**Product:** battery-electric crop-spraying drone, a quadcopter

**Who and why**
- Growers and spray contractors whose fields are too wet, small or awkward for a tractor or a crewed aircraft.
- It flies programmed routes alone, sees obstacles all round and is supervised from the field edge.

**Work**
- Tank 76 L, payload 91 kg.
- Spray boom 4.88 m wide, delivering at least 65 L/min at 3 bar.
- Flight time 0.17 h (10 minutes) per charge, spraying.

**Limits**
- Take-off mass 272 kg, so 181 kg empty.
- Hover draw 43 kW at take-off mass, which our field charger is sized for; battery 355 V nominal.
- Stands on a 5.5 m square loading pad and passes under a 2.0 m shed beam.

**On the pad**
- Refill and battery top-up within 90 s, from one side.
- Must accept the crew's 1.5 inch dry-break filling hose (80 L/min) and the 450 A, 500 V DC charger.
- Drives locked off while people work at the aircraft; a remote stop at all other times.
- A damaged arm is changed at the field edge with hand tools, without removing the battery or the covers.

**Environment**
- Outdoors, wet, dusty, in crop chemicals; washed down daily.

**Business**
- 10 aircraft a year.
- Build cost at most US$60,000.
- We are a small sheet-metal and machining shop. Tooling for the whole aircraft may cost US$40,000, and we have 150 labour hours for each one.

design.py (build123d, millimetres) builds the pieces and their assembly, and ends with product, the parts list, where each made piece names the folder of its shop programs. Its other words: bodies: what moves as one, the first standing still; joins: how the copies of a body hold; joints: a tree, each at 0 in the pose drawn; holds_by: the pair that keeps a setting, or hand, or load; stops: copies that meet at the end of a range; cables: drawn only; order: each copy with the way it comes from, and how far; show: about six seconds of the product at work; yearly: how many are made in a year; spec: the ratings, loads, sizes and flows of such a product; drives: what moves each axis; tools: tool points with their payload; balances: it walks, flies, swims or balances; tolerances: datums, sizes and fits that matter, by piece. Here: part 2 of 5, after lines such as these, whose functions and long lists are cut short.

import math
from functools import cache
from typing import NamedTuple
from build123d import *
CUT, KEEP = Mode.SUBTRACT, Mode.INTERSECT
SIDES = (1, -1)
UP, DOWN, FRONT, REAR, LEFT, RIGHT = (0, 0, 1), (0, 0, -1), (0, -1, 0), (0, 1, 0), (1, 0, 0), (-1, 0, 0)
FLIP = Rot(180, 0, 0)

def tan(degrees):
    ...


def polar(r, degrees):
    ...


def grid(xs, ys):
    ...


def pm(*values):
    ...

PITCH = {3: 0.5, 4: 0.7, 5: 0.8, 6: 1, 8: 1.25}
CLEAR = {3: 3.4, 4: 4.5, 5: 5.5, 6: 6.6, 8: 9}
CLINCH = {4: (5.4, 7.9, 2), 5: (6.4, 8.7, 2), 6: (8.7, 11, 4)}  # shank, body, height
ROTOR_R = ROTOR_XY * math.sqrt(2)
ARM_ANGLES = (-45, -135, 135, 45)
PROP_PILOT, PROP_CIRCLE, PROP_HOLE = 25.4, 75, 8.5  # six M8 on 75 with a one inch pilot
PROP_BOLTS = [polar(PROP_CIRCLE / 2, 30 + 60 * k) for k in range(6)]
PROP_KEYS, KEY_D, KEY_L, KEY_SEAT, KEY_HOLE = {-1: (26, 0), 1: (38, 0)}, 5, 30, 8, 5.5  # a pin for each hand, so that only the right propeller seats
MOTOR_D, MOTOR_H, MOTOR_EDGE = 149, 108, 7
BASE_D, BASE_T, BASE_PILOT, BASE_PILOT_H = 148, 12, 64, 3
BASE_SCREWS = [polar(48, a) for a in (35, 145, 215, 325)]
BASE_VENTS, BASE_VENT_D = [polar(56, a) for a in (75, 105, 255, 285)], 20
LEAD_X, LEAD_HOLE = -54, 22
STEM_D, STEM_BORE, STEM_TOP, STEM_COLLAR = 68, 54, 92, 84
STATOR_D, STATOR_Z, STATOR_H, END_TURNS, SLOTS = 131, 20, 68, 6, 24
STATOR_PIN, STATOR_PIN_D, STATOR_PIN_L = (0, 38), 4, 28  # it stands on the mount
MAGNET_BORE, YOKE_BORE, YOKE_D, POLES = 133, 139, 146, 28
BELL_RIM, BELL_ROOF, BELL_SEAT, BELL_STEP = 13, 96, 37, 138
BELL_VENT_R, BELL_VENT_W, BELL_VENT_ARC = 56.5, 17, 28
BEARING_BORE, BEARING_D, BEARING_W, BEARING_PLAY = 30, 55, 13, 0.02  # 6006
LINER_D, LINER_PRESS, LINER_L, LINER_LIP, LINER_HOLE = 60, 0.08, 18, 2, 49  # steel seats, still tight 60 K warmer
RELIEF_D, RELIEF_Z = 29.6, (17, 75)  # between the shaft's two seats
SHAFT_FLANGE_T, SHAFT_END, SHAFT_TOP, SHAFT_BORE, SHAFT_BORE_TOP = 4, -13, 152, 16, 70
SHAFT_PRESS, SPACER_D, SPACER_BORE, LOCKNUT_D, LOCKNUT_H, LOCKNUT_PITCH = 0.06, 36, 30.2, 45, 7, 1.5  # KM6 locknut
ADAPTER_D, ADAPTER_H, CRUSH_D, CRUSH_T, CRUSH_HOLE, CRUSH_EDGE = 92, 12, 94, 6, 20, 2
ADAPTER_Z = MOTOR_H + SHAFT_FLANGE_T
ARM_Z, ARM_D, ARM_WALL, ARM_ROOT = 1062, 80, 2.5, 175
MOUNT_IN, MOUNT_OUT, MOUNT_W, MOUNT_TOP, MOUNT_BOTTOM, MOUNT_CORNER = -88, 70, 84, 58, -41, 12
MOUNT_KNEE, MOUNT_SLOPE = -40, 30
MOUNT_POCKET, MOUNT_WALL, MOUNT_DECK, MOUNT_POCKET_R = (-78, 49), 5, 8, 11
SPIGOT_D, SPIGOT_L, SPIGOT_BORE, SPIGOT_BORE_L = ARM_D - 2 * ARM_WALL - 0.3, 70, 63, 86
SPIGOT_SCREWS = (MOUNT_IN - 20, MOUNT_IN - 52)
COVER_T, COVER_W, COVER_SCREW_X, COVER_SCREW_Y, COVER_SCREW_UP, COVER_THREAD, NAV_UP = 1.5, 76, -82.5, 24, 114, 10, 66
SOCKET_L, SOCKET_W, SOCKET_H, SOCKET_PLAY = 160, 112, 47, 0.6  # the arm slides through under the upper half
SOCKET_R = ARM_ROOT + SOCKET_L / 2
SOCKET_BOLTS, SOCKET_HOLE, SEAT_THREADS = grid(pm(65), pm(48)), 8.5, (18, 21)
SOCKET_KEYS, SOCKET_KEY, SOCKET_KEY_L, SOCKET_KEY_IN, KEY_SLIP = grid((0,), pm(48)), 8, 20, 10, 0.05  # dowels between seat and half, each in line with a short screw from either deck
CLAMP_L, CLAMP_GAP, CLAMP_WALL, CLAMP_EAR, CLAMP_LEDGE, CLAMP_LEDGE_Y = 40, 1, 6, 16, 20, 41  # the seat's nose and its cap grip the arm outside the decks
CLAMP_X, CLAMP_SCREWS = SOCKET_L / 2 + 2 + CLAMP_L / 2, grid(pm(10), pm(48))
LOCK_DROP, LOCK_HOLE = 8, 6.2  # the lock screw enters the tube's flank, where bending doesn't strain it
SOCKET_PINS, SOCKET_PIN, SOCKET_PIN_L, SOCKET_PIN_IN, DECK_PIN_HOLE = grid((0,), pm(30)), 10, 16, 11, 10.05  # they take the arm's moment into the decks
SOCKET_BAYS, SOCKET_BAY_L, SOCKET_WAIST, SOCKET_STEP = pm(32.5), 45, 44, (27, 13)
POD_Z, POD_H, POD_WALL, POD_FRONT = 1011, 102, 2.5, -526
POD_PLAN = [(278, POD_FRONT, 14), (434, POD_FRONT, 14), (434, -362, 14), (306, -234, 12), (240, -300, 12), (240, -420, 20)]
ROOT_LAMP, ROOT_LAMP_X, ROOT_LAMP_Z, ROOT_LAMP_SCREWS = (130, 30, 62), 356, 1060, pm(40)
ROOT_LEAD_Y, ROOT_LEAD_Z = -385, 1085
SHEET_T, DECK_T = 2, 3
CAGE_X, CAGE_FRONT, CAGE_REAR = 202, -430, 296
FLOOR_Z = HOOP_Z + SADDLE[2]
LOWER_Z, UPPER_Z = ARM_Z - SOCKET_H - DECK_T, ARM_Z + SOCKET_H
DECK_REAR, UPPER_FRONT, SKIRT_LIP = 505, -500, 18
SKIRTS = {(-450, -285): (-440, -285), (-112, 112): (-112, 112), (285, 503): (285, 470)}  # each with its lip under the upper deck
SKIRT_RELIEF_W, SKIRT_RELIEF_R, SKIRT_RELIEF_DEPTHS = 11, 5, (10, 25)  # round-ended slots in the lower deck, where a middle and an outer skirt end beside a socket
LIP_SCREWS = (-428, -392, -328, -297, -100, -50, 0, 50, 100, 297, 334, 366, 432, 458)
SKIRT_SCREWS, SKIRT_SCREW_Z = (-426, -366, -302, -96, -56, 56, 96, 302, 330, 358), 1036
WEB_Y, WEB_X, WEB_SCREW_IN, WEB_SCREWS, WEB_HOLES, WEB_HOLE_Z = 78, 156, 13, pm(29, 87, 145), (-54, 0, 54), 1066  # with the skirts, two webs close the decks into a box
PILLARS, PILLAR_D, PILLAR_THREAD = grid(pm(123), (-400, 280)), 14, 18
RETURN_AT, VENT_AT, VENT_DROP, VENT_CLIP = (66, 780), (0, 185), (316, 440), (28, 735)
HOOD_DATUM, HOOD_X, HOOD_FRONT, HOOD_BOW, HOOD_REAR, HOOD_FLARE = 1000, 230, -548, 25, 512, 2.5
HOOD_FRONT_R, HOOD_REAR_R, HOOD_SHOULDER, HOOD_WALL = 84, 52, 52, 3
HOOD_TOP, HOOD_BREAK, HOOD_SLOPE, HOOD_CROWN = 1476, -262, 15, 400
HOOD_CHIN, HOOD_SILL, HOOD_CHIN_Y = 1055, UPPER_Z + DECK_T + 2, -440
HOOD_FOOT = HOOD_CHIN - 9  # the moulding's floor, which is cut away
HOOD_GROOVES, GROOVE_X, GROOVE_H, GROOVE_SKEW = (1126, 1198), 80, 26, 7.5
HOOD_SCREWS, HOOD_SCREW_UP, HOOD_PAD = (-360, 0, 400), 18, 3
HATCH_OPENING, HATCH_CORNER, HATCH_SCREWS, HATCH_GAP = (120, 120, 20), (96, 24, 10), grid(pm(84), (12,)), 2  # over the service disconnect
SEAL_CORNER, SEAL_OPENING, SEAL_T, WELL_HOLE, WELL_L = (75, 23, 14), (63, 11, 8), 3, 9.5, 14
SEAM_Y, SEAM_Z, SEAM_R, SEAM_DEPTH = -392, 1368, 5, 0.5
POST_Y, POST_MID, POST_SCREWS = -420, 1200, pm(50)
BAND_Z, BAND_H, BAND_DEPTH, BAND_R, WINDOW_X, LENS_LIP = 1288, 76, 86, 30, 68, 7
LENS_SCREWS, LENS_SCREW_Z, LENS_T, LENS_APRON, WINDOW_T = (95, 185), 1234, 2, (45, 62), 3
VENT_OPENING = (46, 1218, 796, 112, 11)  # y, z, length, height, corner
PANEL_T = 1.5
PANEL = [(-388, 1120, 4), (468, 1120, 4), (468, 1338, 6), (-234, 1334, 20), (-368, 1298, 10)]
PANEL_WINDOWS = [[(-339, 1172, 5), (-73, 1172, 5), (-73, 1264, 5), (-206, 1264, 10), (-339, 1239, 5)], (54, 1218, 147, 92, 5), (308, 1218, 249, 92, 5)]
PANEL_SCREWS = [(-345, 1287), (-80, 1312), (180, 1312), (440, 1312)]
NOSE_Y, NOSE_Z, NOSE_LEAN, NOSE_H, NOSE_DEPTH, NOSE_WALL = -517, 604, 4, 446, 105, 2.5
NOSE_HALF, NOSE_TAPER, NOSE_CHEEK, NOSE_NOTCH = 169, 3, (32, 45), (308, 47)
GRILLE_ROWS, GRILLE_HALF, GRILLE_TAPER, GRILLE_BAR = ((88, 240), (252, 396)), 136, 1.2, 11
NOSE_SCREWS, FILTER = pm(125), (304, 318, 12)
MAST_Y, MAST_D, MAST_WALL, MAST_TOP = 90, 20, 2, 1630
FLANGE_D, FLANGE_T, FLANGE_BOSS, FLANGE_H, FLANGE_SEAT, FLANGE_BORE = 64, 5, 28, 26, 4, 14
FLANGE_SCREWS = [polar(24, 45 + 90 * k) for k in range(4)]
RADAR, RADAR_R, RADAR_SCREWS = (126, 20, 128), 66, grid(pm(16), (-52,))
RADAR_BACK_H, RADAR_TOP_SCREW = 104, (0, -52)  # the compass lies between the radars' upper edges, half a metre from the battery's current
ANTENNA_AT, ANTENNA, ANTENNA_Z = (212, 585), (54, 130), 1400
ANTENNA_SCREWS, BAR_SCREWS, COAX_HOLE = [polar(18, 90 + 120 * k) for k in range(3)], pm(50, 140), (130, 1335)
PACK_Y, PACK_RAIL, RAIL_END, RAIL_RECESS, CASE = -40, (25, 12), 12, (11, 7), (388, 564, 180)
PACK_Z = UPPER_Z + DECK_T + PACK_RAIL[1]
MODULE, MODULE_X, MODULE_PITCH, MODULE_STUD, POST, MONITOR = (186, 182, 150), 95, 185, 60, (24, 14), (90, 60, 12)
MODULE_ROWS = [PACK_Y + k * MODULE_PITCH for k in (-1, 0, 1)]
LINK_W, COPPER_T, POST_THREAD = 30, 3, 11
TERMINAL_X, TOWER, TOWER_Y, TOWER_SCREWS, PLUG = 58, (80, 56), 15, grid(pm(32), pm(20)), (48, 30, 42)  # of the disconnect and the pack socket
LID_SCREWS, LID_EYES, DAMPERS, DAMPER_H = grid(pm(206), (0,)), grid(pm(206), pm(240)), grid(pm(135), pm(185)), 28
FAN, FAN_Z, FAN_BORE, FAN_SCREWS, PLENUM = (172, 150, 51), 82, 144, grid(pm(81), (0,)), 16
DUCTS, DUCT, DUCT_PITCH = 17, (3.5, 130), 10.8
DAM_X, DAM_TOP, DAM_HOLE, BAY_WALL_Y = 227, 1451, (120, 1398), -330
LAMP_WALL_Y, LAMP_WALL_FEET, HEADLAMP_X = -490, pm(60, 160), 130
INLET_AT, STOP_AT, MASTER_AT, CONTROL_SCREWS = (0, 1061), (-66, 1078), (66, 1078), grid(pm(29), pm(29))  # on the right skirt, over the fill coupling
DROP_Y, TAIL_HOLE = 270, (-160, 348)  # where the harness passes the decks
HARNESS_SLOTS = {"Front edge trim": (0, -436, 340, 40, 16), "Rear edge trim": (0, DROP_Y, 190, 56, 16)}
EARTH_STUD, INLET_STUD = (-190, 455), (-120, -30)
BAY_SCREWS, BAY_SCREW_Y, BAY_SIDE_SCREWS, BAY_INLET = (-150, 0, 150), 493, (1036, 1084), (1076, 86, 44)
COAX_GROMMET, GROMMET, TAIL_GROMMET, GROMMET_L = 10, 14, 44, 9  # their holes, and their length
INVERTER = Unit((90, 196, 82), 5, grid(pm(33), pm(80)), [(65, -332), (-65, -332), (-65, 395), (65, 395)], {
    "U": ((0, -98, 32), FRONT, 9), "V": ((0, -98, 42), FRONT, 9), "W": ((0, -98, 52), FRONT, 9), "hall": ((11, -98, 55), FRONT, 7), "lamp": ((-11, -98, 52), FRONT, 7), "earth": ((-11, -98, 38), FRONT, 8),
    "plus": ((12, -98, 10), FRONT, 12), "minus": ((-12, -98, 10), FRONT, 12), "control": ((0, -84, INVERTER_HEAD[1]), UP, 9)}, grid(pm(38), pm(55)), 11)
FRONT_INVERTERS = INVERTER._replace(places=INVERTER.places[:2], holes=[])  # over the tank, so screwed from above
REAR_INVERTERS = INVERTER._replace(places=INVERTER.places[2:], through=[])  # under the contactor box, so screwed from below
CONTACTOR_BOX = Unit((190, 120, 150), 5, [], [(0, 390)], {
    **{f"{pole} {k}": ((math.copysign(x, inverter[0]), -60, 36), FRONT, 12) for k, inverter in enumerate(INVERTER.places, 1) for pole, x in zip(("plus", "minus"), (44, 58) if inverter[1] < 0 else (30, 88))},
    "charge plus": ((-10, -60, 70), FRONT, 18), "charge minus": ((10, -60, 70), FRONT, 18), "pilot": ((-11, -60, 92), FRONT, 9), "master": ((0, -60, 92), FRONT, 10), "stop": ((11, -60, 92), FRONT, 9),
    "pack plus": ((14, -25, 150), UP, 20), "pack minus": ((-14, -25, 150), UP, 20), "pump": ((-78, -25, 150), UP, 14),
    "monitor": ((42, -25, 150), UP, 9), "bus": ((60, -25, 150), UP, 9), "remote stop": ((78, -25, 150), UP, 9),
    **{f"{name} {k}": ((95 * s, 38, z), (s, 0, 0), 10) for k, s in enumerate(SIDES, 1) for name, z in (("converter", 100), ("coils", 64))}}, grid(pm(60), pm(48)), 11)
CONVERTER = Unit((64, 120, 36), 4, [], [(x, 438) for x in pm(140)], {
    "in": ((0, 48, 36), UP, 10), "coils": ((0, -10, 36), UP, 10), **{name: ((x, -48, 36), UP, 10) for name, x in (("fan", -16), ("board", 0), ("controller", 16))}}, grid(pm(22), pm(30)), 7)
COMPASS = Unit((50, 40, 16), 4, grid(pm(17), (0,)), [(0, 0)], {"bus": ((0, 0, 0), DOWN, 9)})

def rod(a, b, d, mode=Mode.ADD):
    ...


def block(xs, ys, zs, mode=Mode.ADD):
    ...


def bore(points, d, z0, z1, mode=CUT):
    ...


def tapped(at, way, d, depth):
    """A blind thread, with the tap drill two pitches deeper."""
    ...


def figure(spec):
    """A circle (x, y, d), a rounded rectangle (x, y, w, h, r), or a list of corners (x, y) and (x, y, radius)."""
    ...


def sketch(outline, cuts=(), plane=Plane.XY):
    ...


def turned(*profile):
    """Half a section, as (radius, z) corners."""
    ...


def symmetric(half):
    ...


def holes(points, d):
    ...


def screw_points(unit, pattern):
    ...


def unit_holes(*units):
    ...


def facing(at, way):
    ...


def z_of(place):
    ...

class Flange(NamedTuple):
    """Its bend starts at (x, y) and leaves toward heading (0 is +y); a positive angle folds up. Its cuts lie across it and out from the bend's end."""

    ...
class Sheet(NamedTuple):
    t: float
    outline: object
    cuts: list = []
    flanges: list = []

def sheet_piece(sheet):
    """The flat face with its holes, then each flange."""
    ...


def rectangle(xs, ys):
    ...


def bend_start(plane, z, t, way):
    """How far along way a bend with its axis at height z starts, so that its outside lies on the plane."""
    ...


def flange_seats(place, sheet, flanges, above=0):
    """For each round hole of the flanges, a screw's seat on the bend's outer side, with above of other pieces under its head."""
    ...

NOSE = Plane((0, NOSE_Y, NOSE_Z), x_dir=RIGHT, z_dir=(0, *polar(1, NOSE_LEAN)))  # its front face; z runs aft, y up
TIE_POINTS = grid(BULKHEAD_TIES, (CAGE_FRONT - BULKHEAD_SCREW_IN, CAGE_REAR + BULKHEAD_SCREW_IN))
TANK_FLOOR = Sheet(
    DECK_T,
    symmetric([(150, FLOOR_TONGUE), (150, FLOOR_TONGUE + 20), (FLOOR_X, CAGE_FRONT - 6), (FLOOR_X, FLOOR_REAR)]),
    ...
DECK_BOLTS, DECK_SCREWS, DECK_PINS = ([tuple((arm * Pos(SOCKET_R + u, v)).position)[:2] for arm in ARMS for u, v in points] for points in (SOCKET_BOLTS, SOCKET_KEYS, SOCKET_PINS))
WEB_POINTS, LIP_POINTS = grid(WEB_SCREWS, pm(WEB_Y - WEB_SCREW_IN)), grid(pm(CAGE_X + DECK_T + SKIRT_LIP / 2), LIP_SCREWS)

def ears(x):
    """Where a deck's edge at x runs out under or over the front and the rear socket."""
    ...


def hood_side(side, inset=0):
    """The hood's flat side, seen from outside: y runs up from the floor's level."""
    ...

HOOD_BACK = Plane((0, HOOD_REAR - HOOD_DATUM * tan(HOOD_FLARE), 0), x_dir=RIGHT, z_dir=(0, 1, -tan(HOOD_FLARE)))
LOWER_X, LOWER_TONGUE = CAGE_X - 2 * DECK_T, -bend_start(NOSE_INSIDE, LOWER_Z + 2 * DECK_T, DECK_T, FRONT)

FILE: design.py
VENT_SLOT = symmetric([(30, VENT_AT[1] - 30, 15), (30, DROP_Y + 16, 5), (19, DROP_Y + 16, 3), (19, VENT_DROP[0] + 14, 12)])  # for the vent valve and its hose
BAY_Y, BAY_POINTS = DECK_REAR - SHEET_T, grid(BAY_SCREWS, (BAY_SCREW_Y,))  # the rear bay is open to its full height, so that the inverters draw out
SKIRT_H = UPPER_Z - LOWER_Z - 4 * DECK_T
_, MIDDLE_SKIRT, REAR_SKIRT = SKIRTS
SKIRT_RELIEF_YS = (MIDDLE_SKIRT[1] + SKIRT_RELIEF_W / 2, REAR_SKIRT[0] - SKIRT_RELIEF_W / 2)
SKIRT_RELIEFS = [(*at, 2 * depth, SKIRT_RELIEF_W, SKIRT_RELIEF_R) for y, depth in zip(SKIRT_RELIEF_YS, SKIRT_RELIEF_DEPTHS) for at in grid(pm(LOWER_X), pm(y))]
SKIRT_HOLES = [*holes(grid(SKIRT_SCREWS, (SKIRT_SCREW_Z,)), CLINCH[6][0]), *holes(grid((BAY_SCREW_Y,), BAY_SIDE_SCREWS), CLINCH[5][0]), (ROOT_LEAD_Y, ROOT_LEAD_Z, GROMMET)]
CONTROL_HOLES = [(*INLET_AT, 57), *holes([(INLET_AT[0] + u, INLET_AT[1] + v) for u, v in CONTROL_SCREWS], CLEAR[4]), *holes([STOP_AT, MASTER_AT], 22.5)]


def skirt(side, ends):
    """A side wall of the frame's box, with the lip that the upper deck is screwed to."""
    lip = SKIRTS[ends]
    mid, lip_mid = sum(ends) / 2, sum(lip) / 2
    cuts = [(side * (mid - y), z - LOWER_Z - 2 * DECK_T, d) for y, z, d in SKIRT_HOLES + CONTROL_HOLES * (side < 0) if ends[0] < y < ends[1]]
    nuts = [(side * (lip_mid - y), SKIRT_LIP / 2, CLINCH[5][0]) for y in LIP_SCREWS if lip[0] < y < lip[1]]
    return Flange(side * LOWER_X, mid, -90 * side, ends[1] - ends[0], 90, SKIRT_H, cuts, [Flange(side * (mid - lip_mid), SKIRT_H, 0, lip[1] - lip[0], -90, SKIRT_LIP, nuts)])


LOWER_DECK = Sheet(
    DECK_T,
    symmetric([(165, LOWER_TONGUE), (165, LOWER_TONGUE + 12), (LOWER_X, -495, 8), *[(x, math.copysign(max(abs(y), 119), y), r) for x, y, r in ears(LOWER_X)], (LOWER_X, BAY_Y)]),
    [*holes(DECK_BOLTS + DECK_SCREWS, SOCKET_HOLE), *holes(PILLARS, CLEAR[6]), *holes(WEB_POINTS, CLEAR[5]), *holes(TIE_POINTS + BAY_POINTS, CLINCH[5][0]), (*INLET_STUD, CLINCH[6][0]),
     *unit_holes(FRONT_INVERTERS, REAR_INVERTERS), VENT_SLOT, (*TAIL_HOLE, TAIL_GROMMET), *SKIRT_RELIEFS,
     (0, -478, 300, 76, 20)],  # filtered air from the nose, for the front inverters and the battery
    [*[skirt(s, ends) for s in SIDES for ends in SKIRTS], Flange(0, LOWER_TONGUE, 180, 330, 90 - NOSE_LEAN, 19, [(x, 10.5, CLINCH[5][0]) for x in NOSE_SCREWS])],
)
FRAME_WEB = Sheet(
    SHEET_T,
    rectangle(pm(WEB_X), pm(SOCKET_H - 2 * SHEET_T)),
    holes(grid(WEB_HOLES, (WEB_HOLE_Z - ARM_Z,)), TAIL_GROMMET),
    [Flange(0, s * (SOCKET_H - 2 * SHEET_T), 90 - 90 * s, 2 * WEB_X, 90, 18, [(x, WEB_SCREW_IN - 2 * SHEET_T, CLINCH[5][0]) for x in WEB_SCREWS]) for s in SIDES],
)
UPPER_X = bend_start(hood_side(1, HOOD_WALL + HOOD_PAD), UPPER_Z + 2 * DECK_T, DECK_T, LEFT)
FOOT_IN = 17  # a bracket's screws behind its face
BRACKET_FEET = grid(LAMP_WALL_FEET, (LAMP_WALL_Y + FOOT_IN,))
UPPER_DECK = Sheet(
    DECK_T,
    symmetric([(190, UPPER_FRONT, 10), (UPPER_X, -450, 20), *ears(UPPER_X), (UPPER_X, DECK_REAR, 45)]),
    [*holes(DECK_BOLTS + DECK_SCREWS, SOCKET_HOLE), *holes(PILLARS, CLEAR[6]), *holes(WEB_POINTS + LIP_POINTS, CLEAR[5]), *holes(BRACKET_FEET, CLINCH[5][0]), *unit_holes(CONTACTOR_BOX, CONVERTER), (*EARTH_STUD, CLINCH[6][0]),
     *holes([(x, y) for x, y in screw_points(FRONT_INVERTERS, INVERTER.through) if abs(x) > 85 or y < BAY_WALL_Y], 12),  # for the driver
     (0, 0, 260, 92, 30), (*VENT_AT, 80), (0, -255, 170, 90, 30), *HARNESS_SLOTS.values(), (*TAIL_HOLE, TAIL_GROMMET)],
    [Flange(s * UPPER_X, y, -90 * s, 44, 90 - HOOD_FLARE, HOOD_SCREW_UP + 11, [(0, HOOD_SCREW_UP, CLINCH[5][0])]) for s in SIDES for y in HOOD_SCREWS],
)
BAY_X, BAY_FOOT, BAY_SIDE = CAGE_X - SHEET_T, LOWER_Z + SHEET_T, (LOWER_Z + 8, UPPER_Z - 9)
BAY_COVER = Sheet(  # the box's rear wall, seen from inside, with an air inlet for each rear inverter
    SHEET_T,
    symmetric([(BAY_X - 6, BAY_FOOT), (BAY_X, BAY_SIDE[0]), (BAY_X, UPPER_Z + DECK_T, 4)]),
    [(x, *BAY_INLET, 8) for x, _ in REAR_INVERTERS.places],
    [Flange(0, BAY_FOOT, 180, 2 * BAY_X - 12, 90, 19, [(x, BAY_Y - BAY_SCREW_Y, CLEAR[5]) for x in BAY_SCREWS]),
     *[Flange(s * BAY_X, sum(BAY_SIDE) / 2, -90 * s, BAY_SIDE[1] - BAY_SIDE[0], 90, 19, [(s * (sum(BAY_SIDE) / 2 - z), BAY_Y - BAY_SCREW_Y, CLEAR[5]) for z in BAY_SIDE_SCREWS]) for s in SIDES]],
)
BAY_MAT = Sheet(FILTER[2], (0, BAY_INLET[0], 240, BAY_INLET[2] + 18, 6))  # open-cell filter foam
BAY_WALL = Sheet(  # foam round the front inverters, which keeps their warm air from their inlets
    25,
    symmetric([*[(FRONT_INVERTERS.places[0][0] + u * INVERTER.size[0] / 2, v * INVERTER.size[2]) for u, v in ((-1, 0), (-1, 1), (1, 1), (1, 0))], (CAGE_X - DECK_T, 0, 4), (CAGE_X - DECK_T, 2 * SOCKET_H + 3, 4)]),
)
HOOD_SEATS = flange_seats(Pos(0, 0, UPPER_Z), UPPER_DECK, UPPER_DECK.flanges, HOOD_PAD + HOOD_WALL + PANEL_T)
NOSE_SEATS = flange_seats(Pos(0, 0, LOWER_Z), LOWER_DECK, LOWER_DECK.flanges[-1:], NOSE_WALL) + flange_seats(Pos(0, 0, FLOOR_Z), TANK_FLOOR, TANK_FLOOR.flanges[2:3], NOSE_WALL)


def deck_piece(sheet):
    with BuildPart() as deck:
        add(sheet_piece(sheet))
        bore(DECK_PINS, DECK_PIN_HOLE, 0, DECK_T)
    return deck.part


def make_lower_deck():
    return deck_piece(LOWER_DECK)


def make_upper_deck():
    return deck_piece(UPPER_DECK)


def make_frame_web():
    return sheet_piece(FRAME_WEB)


def make_bay_cover():
    return sheet_piece(BAY_COVER)


def make_bay_mat():
    return sheet_piece(BAY_MAT)


def make_bay_wall():
    return sheet_piece(BAY_WALL)


def socket_bays(inner):
    return [(x, s * (inner + 20), SOCKET_BAY_L, 40, 7) for x in SOCKET_BAYS for s in SIDES]


def nose_bays(inner):
    return [(CLAMP_X + 10, s * (inner + 20), CLAMP_L + 20, 40, 7) for s in SIDES]


def socket_block(end, channel):
    with BuildPart() as half:
        block((-SOCKET_L / 2, end), pm(SOCKET_W / 2), (0, SOCKET_H))
        rod((-SOCKET_L, 0, 0), (SOCKET_L, 0, 0), channel, CUT)
        for inner, depth in ((SOCKET_WAIST, SOCKET_H), SOCKET_STEP):
            for bay in socket_bays(inner):
                extrude(sketch(bay, plane=Plane.XY.offset(SOCKET_H)), -depth, mode=CUT)
        bore(SOCKET_PINS, SOCKET_PIN, SOCKET_H - SOCKET_PIN_IN, SOCKET_H)
        bore(SOCKET_PINS, SOCKET_PIN - 0.2, SOCKET_H - SOCKET_PIN_IN - 1, SOCKET_H)
        bore(SOCKET_KEYS, 8 - PITCH[8], 0, SOCKET_H)
        bore(SOCKET_KEYS, 8, SOCKET_H - SEAT_THREADS[0], SOCKET_H)
        bore(SOCKET_KEYS, SOCKET_KEY - 0.2, 0, SOCKET_KEY_IN + 2)
    return half.part


def make_socket_half():
    """The upper half, bolted tight on the seat for good."""
    with BuildPart() as half:
        add(socket_block(SOCKET_L / 2, ARM_D + SOCKET_PLAY))
        bore(SOCKET_BOLTS, SOCKET_HOLE, 0, SOCKET_H)
        bore(SOCKET_KEYS, SOCKET_KEY + KEY_SLIP, 0, SOCKET_KEY_IN + 1)
    return half.part


def make_socket_seat():
    """The lower half, tapped from below for the deck and from above for the half; its nose carries the cap's screws and the lock screw."""
    with BuildPart() as seat:
        add(socket_block(CLAMP_X + CLAMP_L / 2, ARM_D))
        for inner, depth in ((CLAMP_LEDGE_Y, SOCKET_H - CLAMP_LEDGE), SOCKET_STEP):
            for bay in nose_bays(inner):
                extrude(sketch(bay, plane=Plane.XY.offset(SOCKET_H)), -depth, mode=CUT)
        bore(SOCKET_BOLTS, 8 - PITCH[8], 0, SOCKET_H)
        bore(SOCKET_BOLTS, 8, SOCKET_H - SEAT_THREADS[0], SOCKET_H)
        bore(SOCKET_BOLTS, 8, 0, SEAT_THREADS[1])
        bore(SOCKET_KEYS, SOCKET_KEY, 0, SOCKET_KEY_IN)
        bore([(CLAMP_X + u, v) for u, v in CLAMP_SCREWS], CLEAR[6], 0, CLAMP_LEDGE)
        rod((CLAMP_X, -SOCKET_W, LOCK_DROP), (CLAMP_X, SOCKET_W, LOCK_DROP), 6, CUT)
    return seat.part


def make_arm_cap():
    """With its four screws slack and the lock screw out, the arm draws out of the closed aircraft."""
    with BuildPart() as cap:
        with BuildSketch(Plane.YZ) as strap:
            Circle(ARM_D / 2 + CLAMP_WALL)
            Rectangle(SOCKET_W, 2 * CLAMP_EAR)
            fillet([v for v in strap.vertices() if abs(v.X) < SOCKET_W / 2 - 1], 6.5)
            Circle(ARM_D / 2, mode=CUT)
        extrude(amount=CLAMP_L / 2, both=True)
        split(bisect_by=Plane.XY.offset(CLAMP_GAP))
        bore(CLAMP_SCREWS, 6, 0, ARM_D)
    return cap.part


def make_pillar():
    r, h = PILLAR_D / 2, 2 * SOCKET_H
    with BuildPart() as pillar:
        revolve(turned((0, 0), (r - 0.5, 0), (r, 0.5), (r, h - 0.5), (r - 0.5, h), (0, h)), Axis.Z)
        tapped((0, 0, 0), UP, 6, PILLAR_THREAD)
        tapped((0, 0, h), DOWN, 6, PILLAR_THREAD)
    return pillar.part


# ---- Arm

ARM_TIP = ROTOR_R + MOUNT_IN
SLOPE = Pos(MOUNT_KNEE, 0, MOUNT_BOTTOM) * Rot(0, -MOUNT_SLOPE, 0)  # the mount's sloping underside, x up the slope
COVER_BEND = COVER_T * tan(MOUNT_SLOPE / 2)
MOUNT_COVER = Sheet(
    COVER_T,
    [(MOUNT_IN, -COVER_W / 2, 4), (MOUNT_KNEE - COVER_BEND, -COVER_W / 2), (MOUNT_KNEE - COVER_BEND, COVER_W / 2), (MOUNT_IN, COVER_W / 2, 4)],
    [*holes(grid((COVER_SCREW_X,), pm(COVER_SCREW_Y)), CLEAR[4]), (-62, 0, 4)],
    [Flange(MOUNT_KNEE - COVER_BEND, 0, -90, COVER_W, MOUNT_SLOPE, COVER_SCREW_UP + 7, [*holes(grid(pm(COVER_SCREW_Y), (COVER_SCREW_UP - COVER_BEND,)), CLEAR[4]), (0, NAV_UP - COVER_BEND, 12.5)])],
)
COVER_HOLES = [Pos(COVER_SCREW_X, y, MOUNT_BOTTOM) for y in pm(COVER_SCREW_Y)] + [SLOPE * Pos(COVER_SCREW_UP, y) for y in pm(COVER_SCREW_Y)]
MOUNT_PLAN = [(MOUNT_IN, -MOUNT_W / 2), (MOUNT_OUT, -MOUNT_W / 2, MOUNT_CORNER), (MOUNT_OUT, MOUNT_W / 2, MOUNT_CORNER), (MOUNT_IN, MOUNT_W / 2)]
MOUNT_HOLLOW = (sum(MOUNT_POCKET) / 2, 0, MOUNT_POCKET[1] - MOUNT_POCKET[0], MOUNT_W - 2 * MOUNT_WALL, MOUNT_POCKET_R)


def make_arm():
    with BuildPart() as arm:
        rod((ARM_ROOT, 0, 0), (ARM_TIP, 0, 0), ARM_D)
        rod((ARM_ROOT, 0, 0), (ARM_TIP, 0, 0), ARM_D - 2 * ARM_WALL, CUT)
        rod((SOCKET_R + CLAMP_X, -ARM_D, -LOCK_DROP), (SOCKET_R + CLAMP_X, ARM_D, -LOCK_DROP), LOCK_HOLE, CUT)
        for x in SPIGOT_SCREWS:
            rod((ROTOR_R + x, -ARM_D, 0), (ROTOR_R + x, ARM_D, 0), CLEAR[5], CUT)
    return arm.part


def make_motor_mount():
    end, r = MOUNT_IN - SPIGOT_L, SPIGOT_D / 2
    with BuildPart() as mount:
        extrude(sketch(MOUNT_PLAN, plane=Plane.XY.offset(MOUNT_BOTTOM)), MOUNT_TOP - MOUNT_BOTTOM)
        split(bisect_by=Plane(SLOPE))
        revolve(sketch([(MOUNT_IN, 0), (MOUNT_IN, r), (end + 1, r), (end, r - 1), (end, 0)]), Axis.X)
        extrude(sketch(MOUNT_HOLLOW, plane=Plane.XY.offset(MOUNT_BOTTOM)), MOUNT_TOP - MOUNT_DECK - MOUNT_BOTTOM, mode=CUT)
        rod((end, 0, 0), (end + SPIGOT_BORE_L, 0, 0), SPIGOT_BORE, CUT)
        bore([(0, 0)], BASE_PILOT, 0, MOUNT_TOP)
        bore([(LEAD_X, 0)], LEAD_HOLE, 0, MOUNT_TOP)
        bore(BASE_SCREWS, CLEAR[8], MOUNT_TOP - MOUNT_DECK, MOUNT_TOP)
        for x in SPIGOT_SCREWS:
            rod((x, -ARM_D, 0), (x, ARM_D, 0), 5, CUT)
        for hole in COVER_HOLES:
            tapped(hole.position, z_of(hole), 4, COVER_THREAD)
    return mount.part


def make_mount_cover():
    return sheet_piece(MOUNT_COVER)

def make_left_lamp_pod():
    (w, depth, h), arm = ROOT_LAMP, Vector(*polar(1, ARM_ANGLES[0]))
    a, b = (arm * r + Vector(0, 0, ARM_Z) for r in (ARM_ROOT, ARM_TIP))
    screws = grid([ROOT_LAMP_X + x for x in ROOT_LAMP_SCREWS], (POD_FRONT + depth / 2,))
    with BuildPart() as skin:
        extrude(sketch(POD_PLAN, plane=Plane.XY.offset(POD_Z)), POD_H)
        fillet(skin.edges().group_by(Axis.Z)[0] + skin.edges().group_by(Axis.Z)[-1], 8)
    with BuildPart() as room:
        with BuildSketch(Plane.XY.offset(POD_Z + POD_WALL)):
            add(figure(POD_PLAN))
            offset(amount=-POD_WALL)
        extrude(amount=POD_H - 2 * POD_WALL)
        fillet(room.edges().group_by(Axis.Z)[0] + room.edges().group_by(Axis.Z)[-1], 8 - POD_WALL)
        rod(a, b, ARM_D + 2 * POD_WALL, CUT)
        extrude(sketch((ROOT_LAMP_X, ROOT_LAMP_Z, w + 2 * POD_WALL, h + 2 * POD_WALL, 10), plane=Plane.XZ.offset(-POD_FRONT)), -depth, mode=CUT)
        bore(screws, 14, POD_Z, ROOT_LAMP_Z)
    with BuildPart() as pod:
        add(skin.part)
        add(room.part, mode=CUT)
        rod(a, b, ARM_D + 0.4, CUT)
        extrude(sketch((ROOT_LAMP_X, ROOT_LAMP_Z, w + 0.6, h, 8), plane=Plane.XZ.offset(-POD_FRONT)), -depth - 1, mode=CUT)
        bore(screws, CLEAR[4], POD_Z, ROOT_LAMP_Z)
        bore(screws, 8.5, POD_Z, ROOT_LAMP_Z - h / 2 - 4)
        rod((200, ROOT_LEAD_Y, ROOT_LEAD_Z), (250, ROOT_LEAD_Y, ROOT_LEAD_Z), 12, CUT)
        bore([(372, -322)], 5, POD_Z, POD_Z + 2 * POD_WALL)  # drain and powder outlet
    return pod.part


def make_right_lamp_pod():
    with BuildPart() as pod:
        add(mirror(make_left_lamp_pod(), Plane.YZ, mode=Mode.PRIVATE))
    return pod.part


# ---- Motor

SEAT_R, UPPER_SEAT, SPACER_L = LINER_D / 2, STEM_TOP - BEARING_W, STEM_TOP - 2 * BEARING_W
LINER_Z = (STEM_TOP - LINER_L, LINER_L - BASE_PILOT_H)  # the shoulders of the upper and the lower liner
BASE_OUTSIDE = [(BASE_PILOT / 2 - 0.53, -BASE_PILOT_H), (BASE_PILOT / 2 - 0.03, 0.5 - BASE_PILOT_H), (BASE_PILOT / 2 - 0.03, 0), (BASE_D / 2, 0, MOTOR_EDGE), (BASE_D / 2, BASE_T)]
BASE_STEM = [(STEM_D / 2 - 0.5, STEM_TOP), (STEM_D / 2, STEM_TOP - 0.5), (STEM_D / 2, STATOR_Z), (STEM_COLLAR / 2, STATOR_Z), (STEM_COLLAR / 2, BASE_T)]
BASE_UPPER_BORE = [(SEAT_R + 0.5, STEM_TOP), (SEAT_R, STEM_TOP - 0.5), (SEAT_R, LINER_Z[0]), (STEM_BORE / 2, LINER_Z[0])]
BASE_LOWER_BORE = [(SEAT_R + 0.5, -BASE_PILOT_H), (SEAT_R, 0.5 - BASE_PILOT_H), (SEAT_R, LINER_Z[1]), (STEM_BORE / 2, LINER_Z[1])]
LINER_R, RING_R = (LINER_D + LINER_PRESS) / 2, (BEARING_D + BEARING_PLAY) / 2
LINER_OUTSIDE = [(LINER_R, LINER_L), (LINER_R, 0.5), (LINER_R - 0.5, 0)]
LINER_INSIDE = [(RING_R + 0.5, LINER_L), (RING_R, LINER_L - 0.5), (RING_R, LINER_LIP), (LINER_HOLE / 2, LINER_LIP), (LINER_HOLE / 2, 0)]
BELL_OUTSIDE = [(MOTOR_D / 2, MOTOR_H, MOTOR_EDGE), (MOTOR_D / 2, BELL_RIM)]
BELL_INSIDE = [(YOKE_D / 2 + 0.55, BELL_RIM), (YOKE_D / 2 + 0.05, BELL_RIM + 0.5), (YOKE_D / 2 + 0.05, STATOR_Z + STATOR_H), (BELL_STEP / 2, STATOR_Z + STATOR_H), (BELL_STEP / 2, BELL_ROOF), (BELL_SEAT / 2, BELL_ROOF)]
SHAFT_SEAT = (BELL_SEAT + SHAFT_PRESS) / 2
SHAFT_LOWER = [(BEARING_BORE / 2 - 1.2, SHAFT_END), (BEARING_BORE / 2, SHAFT_END + 1.2), (BEARING_BORE / 2, STEM_TOP), (SHAFT_SEAT - 0.5, STEM_TOP), (SHAFT_SEAT, STEM_TOP + 1.5), (SHAFT_SEAT, MOTOR_H), (ADAPTER_D / 2, MOTOR_H)]
SHAFT_UPPER = [(PROP_PILOT / 2 - 1.03, SHAFT_TOP), (PROP_PILOT / 2 - 0.03, SHAFT_TOP - 1), (PROP_PILOT / 2 - 0.03, ADAPTER_Z), (ADAPTER_D / 2, ADAPTER_Z)]
SHAFT_RELIEF = [(BEARING_BORE / 2, RELIEF_Z[0] - 1), *[(RELIEF_D / 2, z) for z in RELIEF_Z], (BEARING_BORE / 2, RELIEF_Z[1] + 1)]
ADAPTER_BORE = [(PROP_PILOT / 2 + 1, 0), (PROP_PILOT / 2, 1), (PROP_PILOT / 2, ADAPTER_H)]


def make_motor_base():
    with BuildPart() as base:
        revolve(turned(*BASE_OUTSIDE, *BASE_STEM[::-1], *BASE_UPPER_BORE, *BASE_LOWER_BORE[::-1]), Axis.Z)
        bore(BASE_SCREWS, 8, 0, BASE_T)
        bore(BASE_VENTS, BASE_VENT_D, 0, BASE_T)
        bore([(LEAD_X, 0)], LEAD_HOLE, 0, BASE_T)
        bore([STATOR_PIN], STATOR_PIN_D, 0, STATOR_Z)
    return base.part


def make_bearing_liner():
    """Drawn at its size as fitted: the bore is honed after pressing."""
    with BuildPart() as liner:
        revolve(turned(*LINER_OUTSIDE, *LINER_INSIDE[::-1]), Axis.Z)
    return liner.part


def bell_vents():
    with BuildSketch() as vents:
        with PolarLocations(0, 6):
            SlotArc(Edge.make_circle(BELL_VENT_R, start_angle=-BELL_VENT_ARC / 2, end_angle=BELL_VENT_ARC / 2), BELL_VENT_W)
    return vents.sketch


def make_rotor_bell():
    with BuildPart() as bell:
        revolve(turned(*BELL_OUTSIDE, *BELL_INSIDE, (BELL_SEAT / 2, MOTOR_H - 0.5), (BELL_SEAT / 2 + 0.5, MOTOR_H)), Axis.Z)
        extrude(bell_vents().moved(Pos(0, 0, BELL_ROOF)), MOTOR_H - BELL_ROOF, dir=UP, mode=CUT)
        bore(PROP_BOLTS, 8, BELL_ROOF, MOTOR_H)
        bore(PROP_KEYS.values(), KEY_D, MOTOR_H - KEY_SEAT, MOTOR_H)
        bore(PROP_KEYS.values(), KEY_D - 0.2, MOTOR_H - KEY_SEAT - 1, MOTOR_H)
    return bell.part


def make_rotor_shaft():
    """The propeller bolts clamp its flange between the adapter and the bell."""
    with BuildPart() as shaft:
        revolve(turned((0, SHAFT_END), *SHAFT_LOWER[:2], *SHAFT_RELIEF, *SHAFT_LOWER[2:], *SHAFT_UPPER[::-1], (0, SHAFT_TOP)), Axis.Z)
        bore([(0, 0)], SHAFT_BORE, SHAFT_END, SHAFT_BORE_TOP)
        bore(PROP_BOLTS, PROP_HOLE, MOTOR_H, ADAPTER_Z)
        bore(PROP_KEYS.values(), KEY_HOLE, MOTOR_H, ADAPTER_Z)
    return shaft.part


def make_bearing_spacer():
    r, h = SPACER_BORE / 2, SPACER_L
    with BuildPart() as spacer:
        revolve(turned((r + 0.5, 0), (SPACER_D / 2, 0), (SPACER_D / 2, h), (r + 0.5, h), (r, h - 0.5), (r, 0.5)), Axis.Z)
    return spacer.part


def make_propeller_adapter():
    r = ADAPTER_D / 2
    with BuildPart() as adapter:
        revolve(turned((r - 0.5, 0), (r, 0.5), (r, ADAPTER_H - 0.5), (r - 0.5, ADAPTER_H), *ADAPTER_BORE[::-1]), Axis.Z)
        bore(PROP_BOLTS, PROP_HOLE, 0, ADAPTER_H)
        bore(PROP_KEYS.values(), KEY_HOLE, 0, ADAPTER_H)
    return adapter.part


def make_crush_plate():
    r = CRUSH_D / 2
    with BuildPart() as plate:
        revolve(turned((CRUSH_HOLE / 2, 0), (r, 0), (r, CRUSH_T, CRUSH_EDGE), (CRUSH_HOLE / 2, CRUSH_T)), Axis.Z)
        bore(PROP_BOLTS, PROP_HOLE, 0, CRUSH_T)
    return plate.part



PANEL_SEATS = [(hood_side(s, -PANEL_T).location * Pos(s * y, z)) for s in SIDES for y, z in PANEL_SCREWS]
BAR_Y = -bend_start(Plane(HOOD_BACK.origin, z_dir=-HOOD_BACK.z_dir), ANTENNA_Z - DECK_T, DECK_T, FRONT)
ANTENNA_BAR = Sheet(
    DECK_T,
    symmetric([(160, BAR_Y), (160, BAR_Y + 8), (ANTENNA_AT[0] + 32, ANTENNA_AT[1] - 34, 22), (ANTENNA_AT[0] + 32, ANTENNA_AT[1] + 32, 26), (ANTENNA_AT[0] - 30, ANTENNA_AT[1] + 32, 20), (110, BAR_Y + 34, 30)]),
    [h for s in SIDES for h in [(s * ANTENNA_AT[0], ANTENNA_AT[1], 14), *[(s * ANTENNA_AT[0] + u, ANTENNA_AT[1] + v, CLEAR[4]) for u, v in ANTENNA_SCREWS]]],
    [Flange(0, BAR_Y, 180, 320, HOOD_FLARE - 90, 35, [(x, 19, CLEAR[5]) for x in BAR_SCREWS])],
)
BAR_SEATS = [seat * Pos(0, 0, -DECK_T) * FLIP for seat in flange_seats(Pos(0, 0, ANTENNA_Z), ANTENNA_BAR, ANTENNA_BAR.flanges)]
HOOD_POST = Sheet(SHEET_T, rectangle(pm(15), pm(65)), holes(grid((0,), POST_SCREWS), CLINCH[5][0]), [Flange(15, 0, -90, 130, 90, 10)])  # stiffens the wall between lamp band and vent
POST_SEATS = [hood_side(s).location * Pos(s * POST_Y, POST_MID + v) for s in SIDES for v in POST_SCREWS]
BAND = Plane((0, HOOD_FRONT, BAND_Z), HOOD_BACK.z_dir, LEFT)  # square to the hood's back
CROWN = Pos(0, HOOD_BREAK + HOOD_CROWN * tan(HOOD_SLOPE / 2), HOOD_TOP)  # where the roof begins to fall toward the nose
HATCH = Sheet(SHEET_T, symmetric([(HATCH_CORNER[0], 0), HATCH_CORNER]), holes(HATCH_SCREWS, CLEAR[5]))  # one of its two flat ends
HATCH_SEAL = Sheet(SEAL_T, symmetric([(SEAL_CORNER[0], 0), SEAL_CORNER]) + symmetric([(SEAL_OPENING[0], 0), SEAL_OPENING])[::-1])  # closed-cell foam, squeezed by a third


def over_crown(lift):
    """From a cover's rear end to its front one, for a cover that lies so far above the roof."""
    return Pos(0, 0, -HOOD_CROWN - lift) * Rot(HOOD_SLOPE, 0, 180) * Pos(0, 0, HOOD_CROWN + lift)


WELL_SEATS = [CROWN * end * Pos(*p) for end in (Location(), over_crown(0)) for p in HATCH_SCREWS]


@cache
def hood_walls(inset=0):
    with BuildPart() as walls:
        with BuildSketch(Plane.XY.offset(HOOD_DATUM)) as plan:
            with BuildLine():
                corner = HOOD_FRONT + HOOD_BOW
                ThreePointArc((-HOOD_X, corner), (0, HOOD_FRONT), (HOOD_X, corner))
                Polyline((HOOD_X, corner), (HOOD_X, HOOD_REAR), (-HOOD_X, HOOD_REAR), (-HOOD_X, corner))
            make_face()
            fillet(plan.vertices().sort_by(Axis.Y)[:2], HOOD_FRONT_R)
            fillet(plan.vertices().sort_by(Axis.Y)[-2:], HOOD_REAR_R)
            if inset:
                offset(amount=-inset)
        extrude(amount=HOOD_TOP - HOOD_DATUM + 20)
        draft(walls.faces().sort_by(Axis.Z)[1:-1], Plane.XY.offset(HOOD_DATUM), -HOOD_FLARE)
    return walls.part


LENS_SEATS = [facing(*hood_walls().find_intersection_points(Axis((s * x, 2 * HOOD_FRONT, LENS_SCREW_Z), REAR))[0]) for s in SIDES for x in LENS_SCREWS]
HOOD_HOLES = [  # on the outside, pointing out
    *[(seat * Pos(0, 0, -PANEL_T), CLEAR[6]) for seat in HOOD_SEATS + PANEL_SEATS],
    *[(seat * Pos(0, 0, -DECK_T), CLEAR[6]) for seat in BAR_SEATS],
    *[(seat, CLEAR[5]) for seat in POST_SEATS], *[(seat, CLEAR[4]) for seat in LENS_SEATS],
    *[(HOOD_BACK.location * Pos(x, COAX_HOLE[1]), COAX_GROMMET) for x in pm(COAX_HOLE[0])],
    *[(Pos(x, MAST_Y + y, HOOD_TOP), CLEAR[4]) for x, y in FLANGE_SCREWS], (Pos(0, MAST_Y, HOOD_TOP), FLANGE_BORE), *[(seat, WELL_HOLE) for seat in WELL_SEATS],
]


@cache
def hood_body():
    far = 600
    with BuildPart() as body:
        add(hood_walls())
        profile = [(-far, HOOD_FOOT), (far, HOOD_FOOT), (far, HOOD_TOP), (HOOD_BREAK, HOOD_TOP, HOOD_CROWN), (-far, HOOD_TOP - (far + HOOD_BREAK) * tan(HOOD_SLOPE))]
        extrude(sketch(profile, plane=Plane.YZ), 2 * HOOD_X, both=True, mode=KEEP)
        rim = [e for e in body.edges() if e.bounding_box().min.Z > BAND_Z and not (e.geom_type == GeomType.LINE and e.bounding_box().size.X > 1.8 * HOOD_X)]
        fillet(rim, HOOD_SHOULDER)
    return body.part


def hood_grooves(skin=0):
    """Two shallow bands each side of the centre, which run out on the corners."""
    with BuildPart() as grooves:
        for side, z in grid(SIDES, HOOD_GROOVES):
            floor = HOOD_FRONT - (z - HOOD_DATUM) * tan(HOOD_FLARE) + 7
            on = Plane((side * GROOVE_X, floor, z), x_dir=(*polar(1, side * GROOVE_SKEW), 0), z_dir=(*polar(1, side * GROOVE_SKEW - 90), 0))
            wide = skin * tan(22.5)
            extrude(sketch(rectangle((side * (4 - wide), side * 160), pm(GROOVE_H / 2 + wide)), plane=on.offset(-skin)), 14, dir=on.z_dir, taper=-45)
    return grooves.part


def hood_seam(plane, part):
    """A shallow round groove along part of the line where a plane meets the skin."""
    path = Wire(section(hood_body(), plane, mode=Mode.PRIVATE).edges().filter_by(part))
    start = Plane(path @ 0, (math.copysign(1, (path @ 0).X), 0, 0), path % 0)
    with BuildPart() as seam:
        sweep(sketch((SEAM_R - SEAM_DEPTH, 0, 2 * SEAM_R), plane=start), path)
    return seam.part


def hood_seams():
    """The lines of the front cap: one over the roof, and one round the brow, which ends at the first."""
    roof = hood_seam(Plane.XZ.offset(-SEAM_Y), lambda e: e.center().Z > HOOD_CHIN)
    brow = hood_seam(Plane.XY.offset(SEAM_Z), lambda e: e.center().Y < HOOD_REAR - HOOD_REAR_R)
    return [roof, split(brow, Plane.XZ.offset(-SEAM_Y), mode=Mode.PRIVATE)]


def band(grown=0):
    """The lamp band's outline, seen from the side."""
    half, end = BAND_H / 2 + grown, BAND_DEPTH + grown
    return [(-BAND_H, -half), (end, -half, BAND_R + grown), (end, half, BAND_R + grown), (-BAND_H, half)]


def vent_plane(side):
    """Through the middle of a vent opening, and parallel to the far side, on which the hood lies for this cut."""
    middle = hood_side(side).from_local_coords((0, VENT_OPENING[1]))
    far = Plane(middle, REAR, -side * hood_side(-side).z_dir)
    return far.shift_origin(far.from_local_coords((0, -VENT_OPENING[1])))


def make_hood():
    with BuildPart() as backing:
        add(hood_grooves(HOOD_WALL))
        add(hood_walls(HOOD_WALL / 2), mode=KEEP)
    with BuildPart() as hood:
        add(hood_body())
        offset(amount=-HOOD_WALL, openings=hood.faces().sort_by(Axis.Z)[0])
        add(backing.part)
        add(hood_grooves(), mode=CUT)
        add(hood_seams(), mode=CUT)
        split(bisect_by=Plane.XY.offset(HOOD_CHIN))
        block(pm(2 * HOOD_X), (HOOD_CHIN_Y, 2 * HOOD_REAR), (HOOD_DATUM, HOOD_SILL), CUT)
        extrude(sketch(band(), plane=BAND), 2 * HOOD_X, both=True, mode=CUT)
        for side in SIDES:
            extrude(sketch(VENT_OPENING, plane=vent_plane(side)), 4 * HOOD_WALL, both=True, mode=CUT)
        extrude(sketch((0, HOOD_BREAK, *HATCH_OPENING), plane=Plane.XY.offset(HOOD_TOP)), -HOOD_SHOULDER, mode=CUT)
        with Locations(*[at for at, d in HOOD_HOLES if d == CLEAR[6]]):
            Cylinder(CLEAR[6] / 2, 4 * HOOD_WALL, mode=CUT)
        for at, d in HOOD_HOLES:
            if d != CLEAR[6]:
                rod(at.position + z_of(at), at.position - z_of(at) * 2 * HOOD_WALL, d, CUT)
    return hood.part


def roof_cover(end, lift):
    """Two flat ends, and between them a length that is rolled to the roof's crown."""
    with BuildPart() as cover:
        with Locations(Location(), over_crown(lift)):
            add(flat := sheet_piece(end))
        revolve(flat.faces().filter_by(Plane.XZ).group_by(Axis.Y)[0], Axis((0, 0, -HOOD_CROWN - lift), LEFT), HOOD_SLOPE)
    return cover.part


def make_hatch():
    return roof_cover(HATCH, HATCH_GAP)


def make_hatch_seal():
    return roof_cover(HATCH_SEAL, HATCH_GAP - SEAL_T)


def glazing(x0, x1):
    """A pane that is flush in the lamp band, with a lip behind its edge, and an apron below for two screws."""
    with BuildPart() as pane:
        extrude(sketch(band(-0.3), plane=BAND.offset(x0)), x1 - x0)
        add(hood_walls(), mode=KEEP)
    with BuildPart() as lens:
        extrude(sketch(band(LENS_LIP), plane=BAND.offset(x0)), x1 - x0)
        extrude(sketch(rectangle((-BAND_H, LENS_APRON[0]), (-LENS_APRON[1], 0)), plane=BAND.offset(x0)), x1 - x0, dir=LEFT)
        add(hood_walls(HOOD_WALL + 0.1), mode=KEEP)
        add(pane.part)
        add(hood_walls(HOOD_WALL + LENS_T), mode=CUT)
        with Locations(*[seat for seat in LENS_SEATS if x0 < seat.position.X < x1]):
            Cylinder(CLEAR[5] / 2, 4 * HOOD_WALL, mode=CUT)
    return lens.part


def make_left_headlamp_lens():
    return glazing(WINDOW_X + 0.5, 2 * HOOD_X)


def make_right_headlamp_lens():
    return glazing(-2 * HOOD_X, -WINDOW_X - 0.5)


WINDOW_Y = HOOD_FRONT - (BAND_Z - HOOD_DATUM) * tan(HOOD_FLARE) + HOOD_WALL + 0.1  # on the hood's inside
WINDOW_R = round((HOOD_X**2 + HOOD_BOW**2) / (2 * HOOD_BOW) + HOOD_FRONT - WINDOW_Y)
WINDOW_ARC, WINDOW_H = math.degrees(2 * WINDOW_X / WINDOW_R), BAND_H + 2 * LENS_LIP


def make_camera_window():
    """Cast acrylic with a light tint, bent to the hood's bow."""
    with BuildPart() as window:
        revolve(sketch(rectangle(pm(WINDOW_H / 2), (0, WINDOW_T)), plane=Plane.YZ), Axis((0, 0, WINDOW_R), FRONT), WINDOW_ARC)
    return window.part


def make_hood_post():
    return sheet_piece(HOOD_POST)


SIDE_PANEL = Sheet(PANEL_T, PANEL, [*PANEL_WINDOWS, *holes(PANEL_SCREWS + [tuple(hood_side(1).to_local_coords(s.position))[:2] for s in HOOD_SEATS[:len(HOOD_SCREWS)]], CLEAR[5])])
VENT_MAT = Sheet(6, (*VENT_OPENING[:2], VENT_OPENING[2] - 4, VENT_OPENING[3] - 6, VENT_OPENING[4]))  # open-cell filter foam
FILTER_MAT = Sheet(FILTER[2], (0, (GRILLE_ROWS[0][0] + GRILLE_ROWS[1][1]) / 2, *FILTER[:2], 10))  # open-cell filter foam
HOOD_WASHER = Sheet(HOOD_PAD, (0, 0, 18), [(0, 0, 6)])
MAST_RING = Sheet(DECK_T, (0, 0, 200), [(0, 0, FLANGE_BORE), *holes(FLANGE_SCREWS, CLINCH[4][0])])  # spreads a knock on the mast over the roof
RADAR_POINTS = [tuple((Rot(0, 0, 90 * k) * Pos(*p)).position)[:2] for k in range(4) for p in RADAR_SCREWS]
RADAR_PLATE = Sheet(DECK_T, (0, 0, 2 * RADAR_R - 2, 2 * RADAR_R - 2, 36), [(0, 0, FLANGE_BORE), *holes(FLANGE_SCREWS, CLINCH[4][0]), *holes(RADAR_POINTS, CLEAR[4])])
COMPASS_POINTS = [tuple((Rot(0, 0, 90 * k) * Pos(*RADAR_TOP_SCREW)).position)[:2] for k in range(4)]
COMPASS_PLATE = Sheet(SHEET_T, (0, 0, 2 * RADAR_R - 8), [(0, 0, FLANGE_BORE), *holes(COMPASS_POINTS, CLEAR[4]), *unit_holes(COMPASS)])
FLANGE_OUTSIDE = [(FLANGE_BOSS / 2 - 1, FLANGE_H), (FLANGE_BOSS / 2, FLANGE_H - 1), (FLANGE_BOSS / 2, FLANGE_T, 2), (FLANGE_D / 2 - 0.5, FLANGE_T), (FLANGE_D / 2, FLANGE_T - 0.5), (FLANGE_D / 2, 0)]
FLANGE_INSIDE = [(MAST_D / 2 + 0.6, FLANGE_H), (MAST_D / 2 + 0.1, FLANGE_H - 0.5), (MAST_D / 2 + 0.1, FLANGE_SEAT), (FLANGE_BORE / 2, FLANGE_SEAT), (FLANGE_BORE / 2, 0)]
MAST_L = MAST_TOP - HOOD_TOP - 2 * FLANGE_SEAT


def make_side_panel():
    return sheet_piece(SIDE_PANEL)


def make_vent_mat():
    return sheet_piece(VENT_MAT)


def make_filter_mat():
    return sheet_piece(FILTER_MAT)


def make_hood_washer():
    return sheet_piece(HOOD_WASHER)


def make_antenna_bar():
    return sheet_piece(ANTENNA_BAR)


def make_mast_ring():
    return sheet_piece(MAST_RING)


def make_radar_plate():
    return sheet_piece(RADAR_PLATE)


def make_compass_plate():
    return sheet_piece(COMPASS_PLATE)


def make_mast_flange():
    with BuildPart() as flange:
        revolve(turned(*FLANGE_OUTSIDE, *FLANGE_INSIDE[::-1]), Axis.Z)
        bore(FLANGE_SCREWS, CLEAR[4], 0, FLANGE_T)
    return flange.part


def make_mast():
    with BuildPart() as mast:
        bore([(0, 0)], MAST_D, 0, MAST_L, Mode.ADD)
        bore([(0, 0)], MAST_D - 2 * MAST_WALL, 0, MAST_L)
    return mast.part


# ---- Nose

NOSE_HOLES = [tuple(NOSE.to_local_coords(seat.position))[:2] for seat in NOSE_SEATS]


def nose_body(inset, depth):
    cheek, taper = NOSE_CHEEK, tan(NOSE_TAPER)
    walls = [((0, 0, 0), (0, -1, -tan(5))), ((0, NOSE_H, 0), (0, 1, -tan(3)))]
    for s in SIDES:
        walls += [((s * NOSE_HALF, 0, 0), (s, -taper, -cheek[0] / cheek[1])), ((s * (NOSE_HALF + cheek[0]), 0, cheek[1]), (s, -taper, -tan(6)))]
    with BuildPart() as body:
        block(pm(NOSE_H), (-NOSE_H, 2 * NOSE_H), (inset, depth))
        for at, out in walls:
            split(bisect_by=Plane(at, z_dir=out).offset(-inset), keep=Keep.BOTTOM)
        fillet([e for e in body.edges() if e.length > NOSE_H * 0.95 and e.bounding_box().size.Y > NOSE_H / 2 and e.center().Z < depth - 1], 18 - inset)
        fillet([e for e in body.edges() if e.bounding_box().size.Y < NOSE_H / 2 and e.center().Z < depth - 1], 9 - inset)
    return body.part


def grille():
    windows = []
    for (y0, y1), k in grid(GRILLE_ROWS, range(4)):
        edge = lambda y, n, bar: (GRILLE_HALF + GRILLE_BAR / 2 + y * tan(GRILLE_TAPER)) * (n / 2 - 1) + bar * GRILLE_BAR / 2
        windows.append([(edge(y0, k, 1), y0, 6), (edge(y0, k + 1, -1), y0, 6), (edge(y1, k + 1, -1), y1, 6), (edge(y1, k, 1), y1, 6)])
    return windows


def make_nose():
    with BuildPart() as nose:
        add(nose_body(0, NOSE_DEPTH))
        add(nose_body(NOSE_WALL, NOSE_DEPTH + 5), mode=CUT)
        block(pm(NOSE_H), (NOSE_NOTCH[0], 2 * NOSE_H), (NOSE_NOTCH[1], NOSE_DEPTH), CUT)
        for window in grille():
            extrude(sketch(window), NOSE_WALL, dir=UP, mode=CUT)
        bore(NOSE_HOLES, CLEAR[6], 0, NOSE_WALL)
    return nose.part



CASE_X, CASE_Y, CASE_WALL = CASE[0] / 2 - 2 * SHEET_T, CASE[1] / 2 - 2 * SHEET_T, CASE[2] - 4 * SHEET_T
MODULE_SCREWS = [y + v - PACK_Y for y in MODULE_ROWS for v in pm(MODULE_STUD)]
RAIL_ENDS = [y - PACK_Y for x, y in PILLARS if x > 0]
RAIL_Y = (RAIL_ENDS[0] - RAIL_END, RAIL_ENDS[1] + RAIL_END)
MODULE_TOP, END_POST = PACK_Z + SHEET_T + MODULE[2], MODULE_PITCH + MODULE_STUD
POST_Z, TOWER_H, TOWERS = MODULE_TOP + POST[1], CASE[2] - SHEET_T - MODULE[2], pm(END_POST - TOWER_Y)
AIR_HOLES = grid(pm(MODULE_X), (FAN_Z - 2 * SHEET_T,))
FAN_SHAPE = (*FAN[:2], FAN[1] / 2 - 1)
BATTERY_CASE = Sheet(  # two fans on the front wall blow into a plenum, through the modules' ducts and out of the rear wall
    SHEET_T,
    rectangle((-CASE_X, CASE_X), (-CASE_Y - PLENUM, CASE_Y)),
    holes(grid(pm(PILLARS[0][0]), MODULE_SCREWS), CLEAR[6]),
    [Flange(0, -CASE_Y - PLENUM, 180, 2 * CASE_X - 4, 90, CASE_WALL + 2 * SHEET_T - 0.5, [*holes(AIR_HOLES, FAN_BORE), *[(x + u, z + v, CLEAR[4]) for x, z in AIR_HOLES for u, v in FAN_SCREWS]]),
     Flange(0, CASE_Y, 0, 2 * CASE_X - 4, 90, CASE_WALL + 2 * SHEET_T - 0.5, [(x, z, FAN[0] - 6, DUCT[1], 10) for x, z in AIR_HOLES]),
     *[Flange(s * CASE_X, -PLENUM / 2, -90 * s, 2 * CASE_Y + PLENUM - 4, 90, CASE_WALL, [],
              [Flange(0, CASE_WALL, 0, 2 * CASE_Y + PLENUM - 4, -90, 20, [(y - s * PLENUM / 2, x - CASE[0] / 2 - SHEET_T, CLINCH[d][0]) for d, points in ((5, LID_SCREWS), (6, LID_EYES)) for x, y in points if x > 0])])
       for s in SIDES]],
)
LID_X, LID_ENDS = CASE[0] / 2 + 22, (CASE[1] / 2 - 0.5, 0.5 - CASE[1] / 2 - PLENUM)
BATTERY_LID = Sheet(
    SHEET_T,
    rectangle(pm(LID_X), LID_ENDS),
    [*holes(LID_SCREWS, CLEAR[5]), *holes(LID_EYES, CLEAR[6]), *holes(DAMPERS + [(u, y + v) for y in TOWERS for u, v in TOWER_SCREWS], CLEAR[4]), *[(0, y, PLUG[0] + 1, PLUG[1] + 1, 5) for y in TOWERS]],
    [Flange(0, y, 90 - 90 * s, 2 * LID_X, -90, 12) for s, y in zip(SIDES, LID_ENDS)],
)
# Posts and links lie in a room of their own, shut off from the cooling air by closed-cell foam and lined toward the lid
TERMINAL_MAT = Sheet(
    MONITOR[2],
    (0, 0, CASE[0] - 8, CASE[1] - 8, 6),
    [*holes(grid(pm(MODULE_X), MODULE_SCREWS), POST[0] - 0.5), *[(x, y - PACK_Y, *MONITOR[:2], 4) for x, y in grid(pm(MODULE_X), MODULE_ROWS)],
     *[[(x, s * (END_POST - y)) for x, y in symmetric([(TERMINAL_X + LINK_W / 2, -LINK_W / 2), (TERMINAL_X + LINK_W / 2, LINK_W / 2), (TOWER[0] / 2, LINK_W / 2), (TOWER[0] / 2, TOWER_Y + TOWER[1] / 2)])] for s in SIDES]],
)
TERMINAL_SEAL = Sheet(25, TERMINAL_MAT.outline, [(0, 0, CASE[0] - 36, CASE[1] - 36, 4)])
LID_LINER = Sheet(6, (0, 0, 76, CASE[1] - 38, 4))
AIR_DAM = Sheet(  # foam round the fans, which keeps the battery's warm air from their inlets; seen from the front
    12,
    symmetric([*[(PILLARS[0][0] + u * (PACK_RAIL[0] + 1) / 2, PACK_Z - v * PACK_RAIL[1]) for u, v in ((-1, 1), (-1, 0), (1, 0), (1, 1))], (DAM_X - 7, PACK_Z - PACK_RAIL[1]), (DAM_X, PACK_Z + 40), (DAM_X, DAM_TOP, 40)]),
    [*[(x, PACK_Z + FAN_Z, *FAN_SHAPE) for x in pm(MODULE_X)], *[(x, DAM_HOLE[1], 42, 12, 5) for x in pm(DAM_HOLE[0])]],
)
DAM_CHEEK = Sheet(  # on the hood's flared wall, where it closes the gap beside the dam
    AIR_DAM.t,
    [(DAM_X - 9, 1148), *[(HOOD_X - HOOD_WALL + 0.5 + (z - HOOD_DATUM) * tan(HOOD_FLARE), z) for z in (1148, 1396)], (DAM_X + 9, 1422), (DAM_X - 9, 1438)],
)
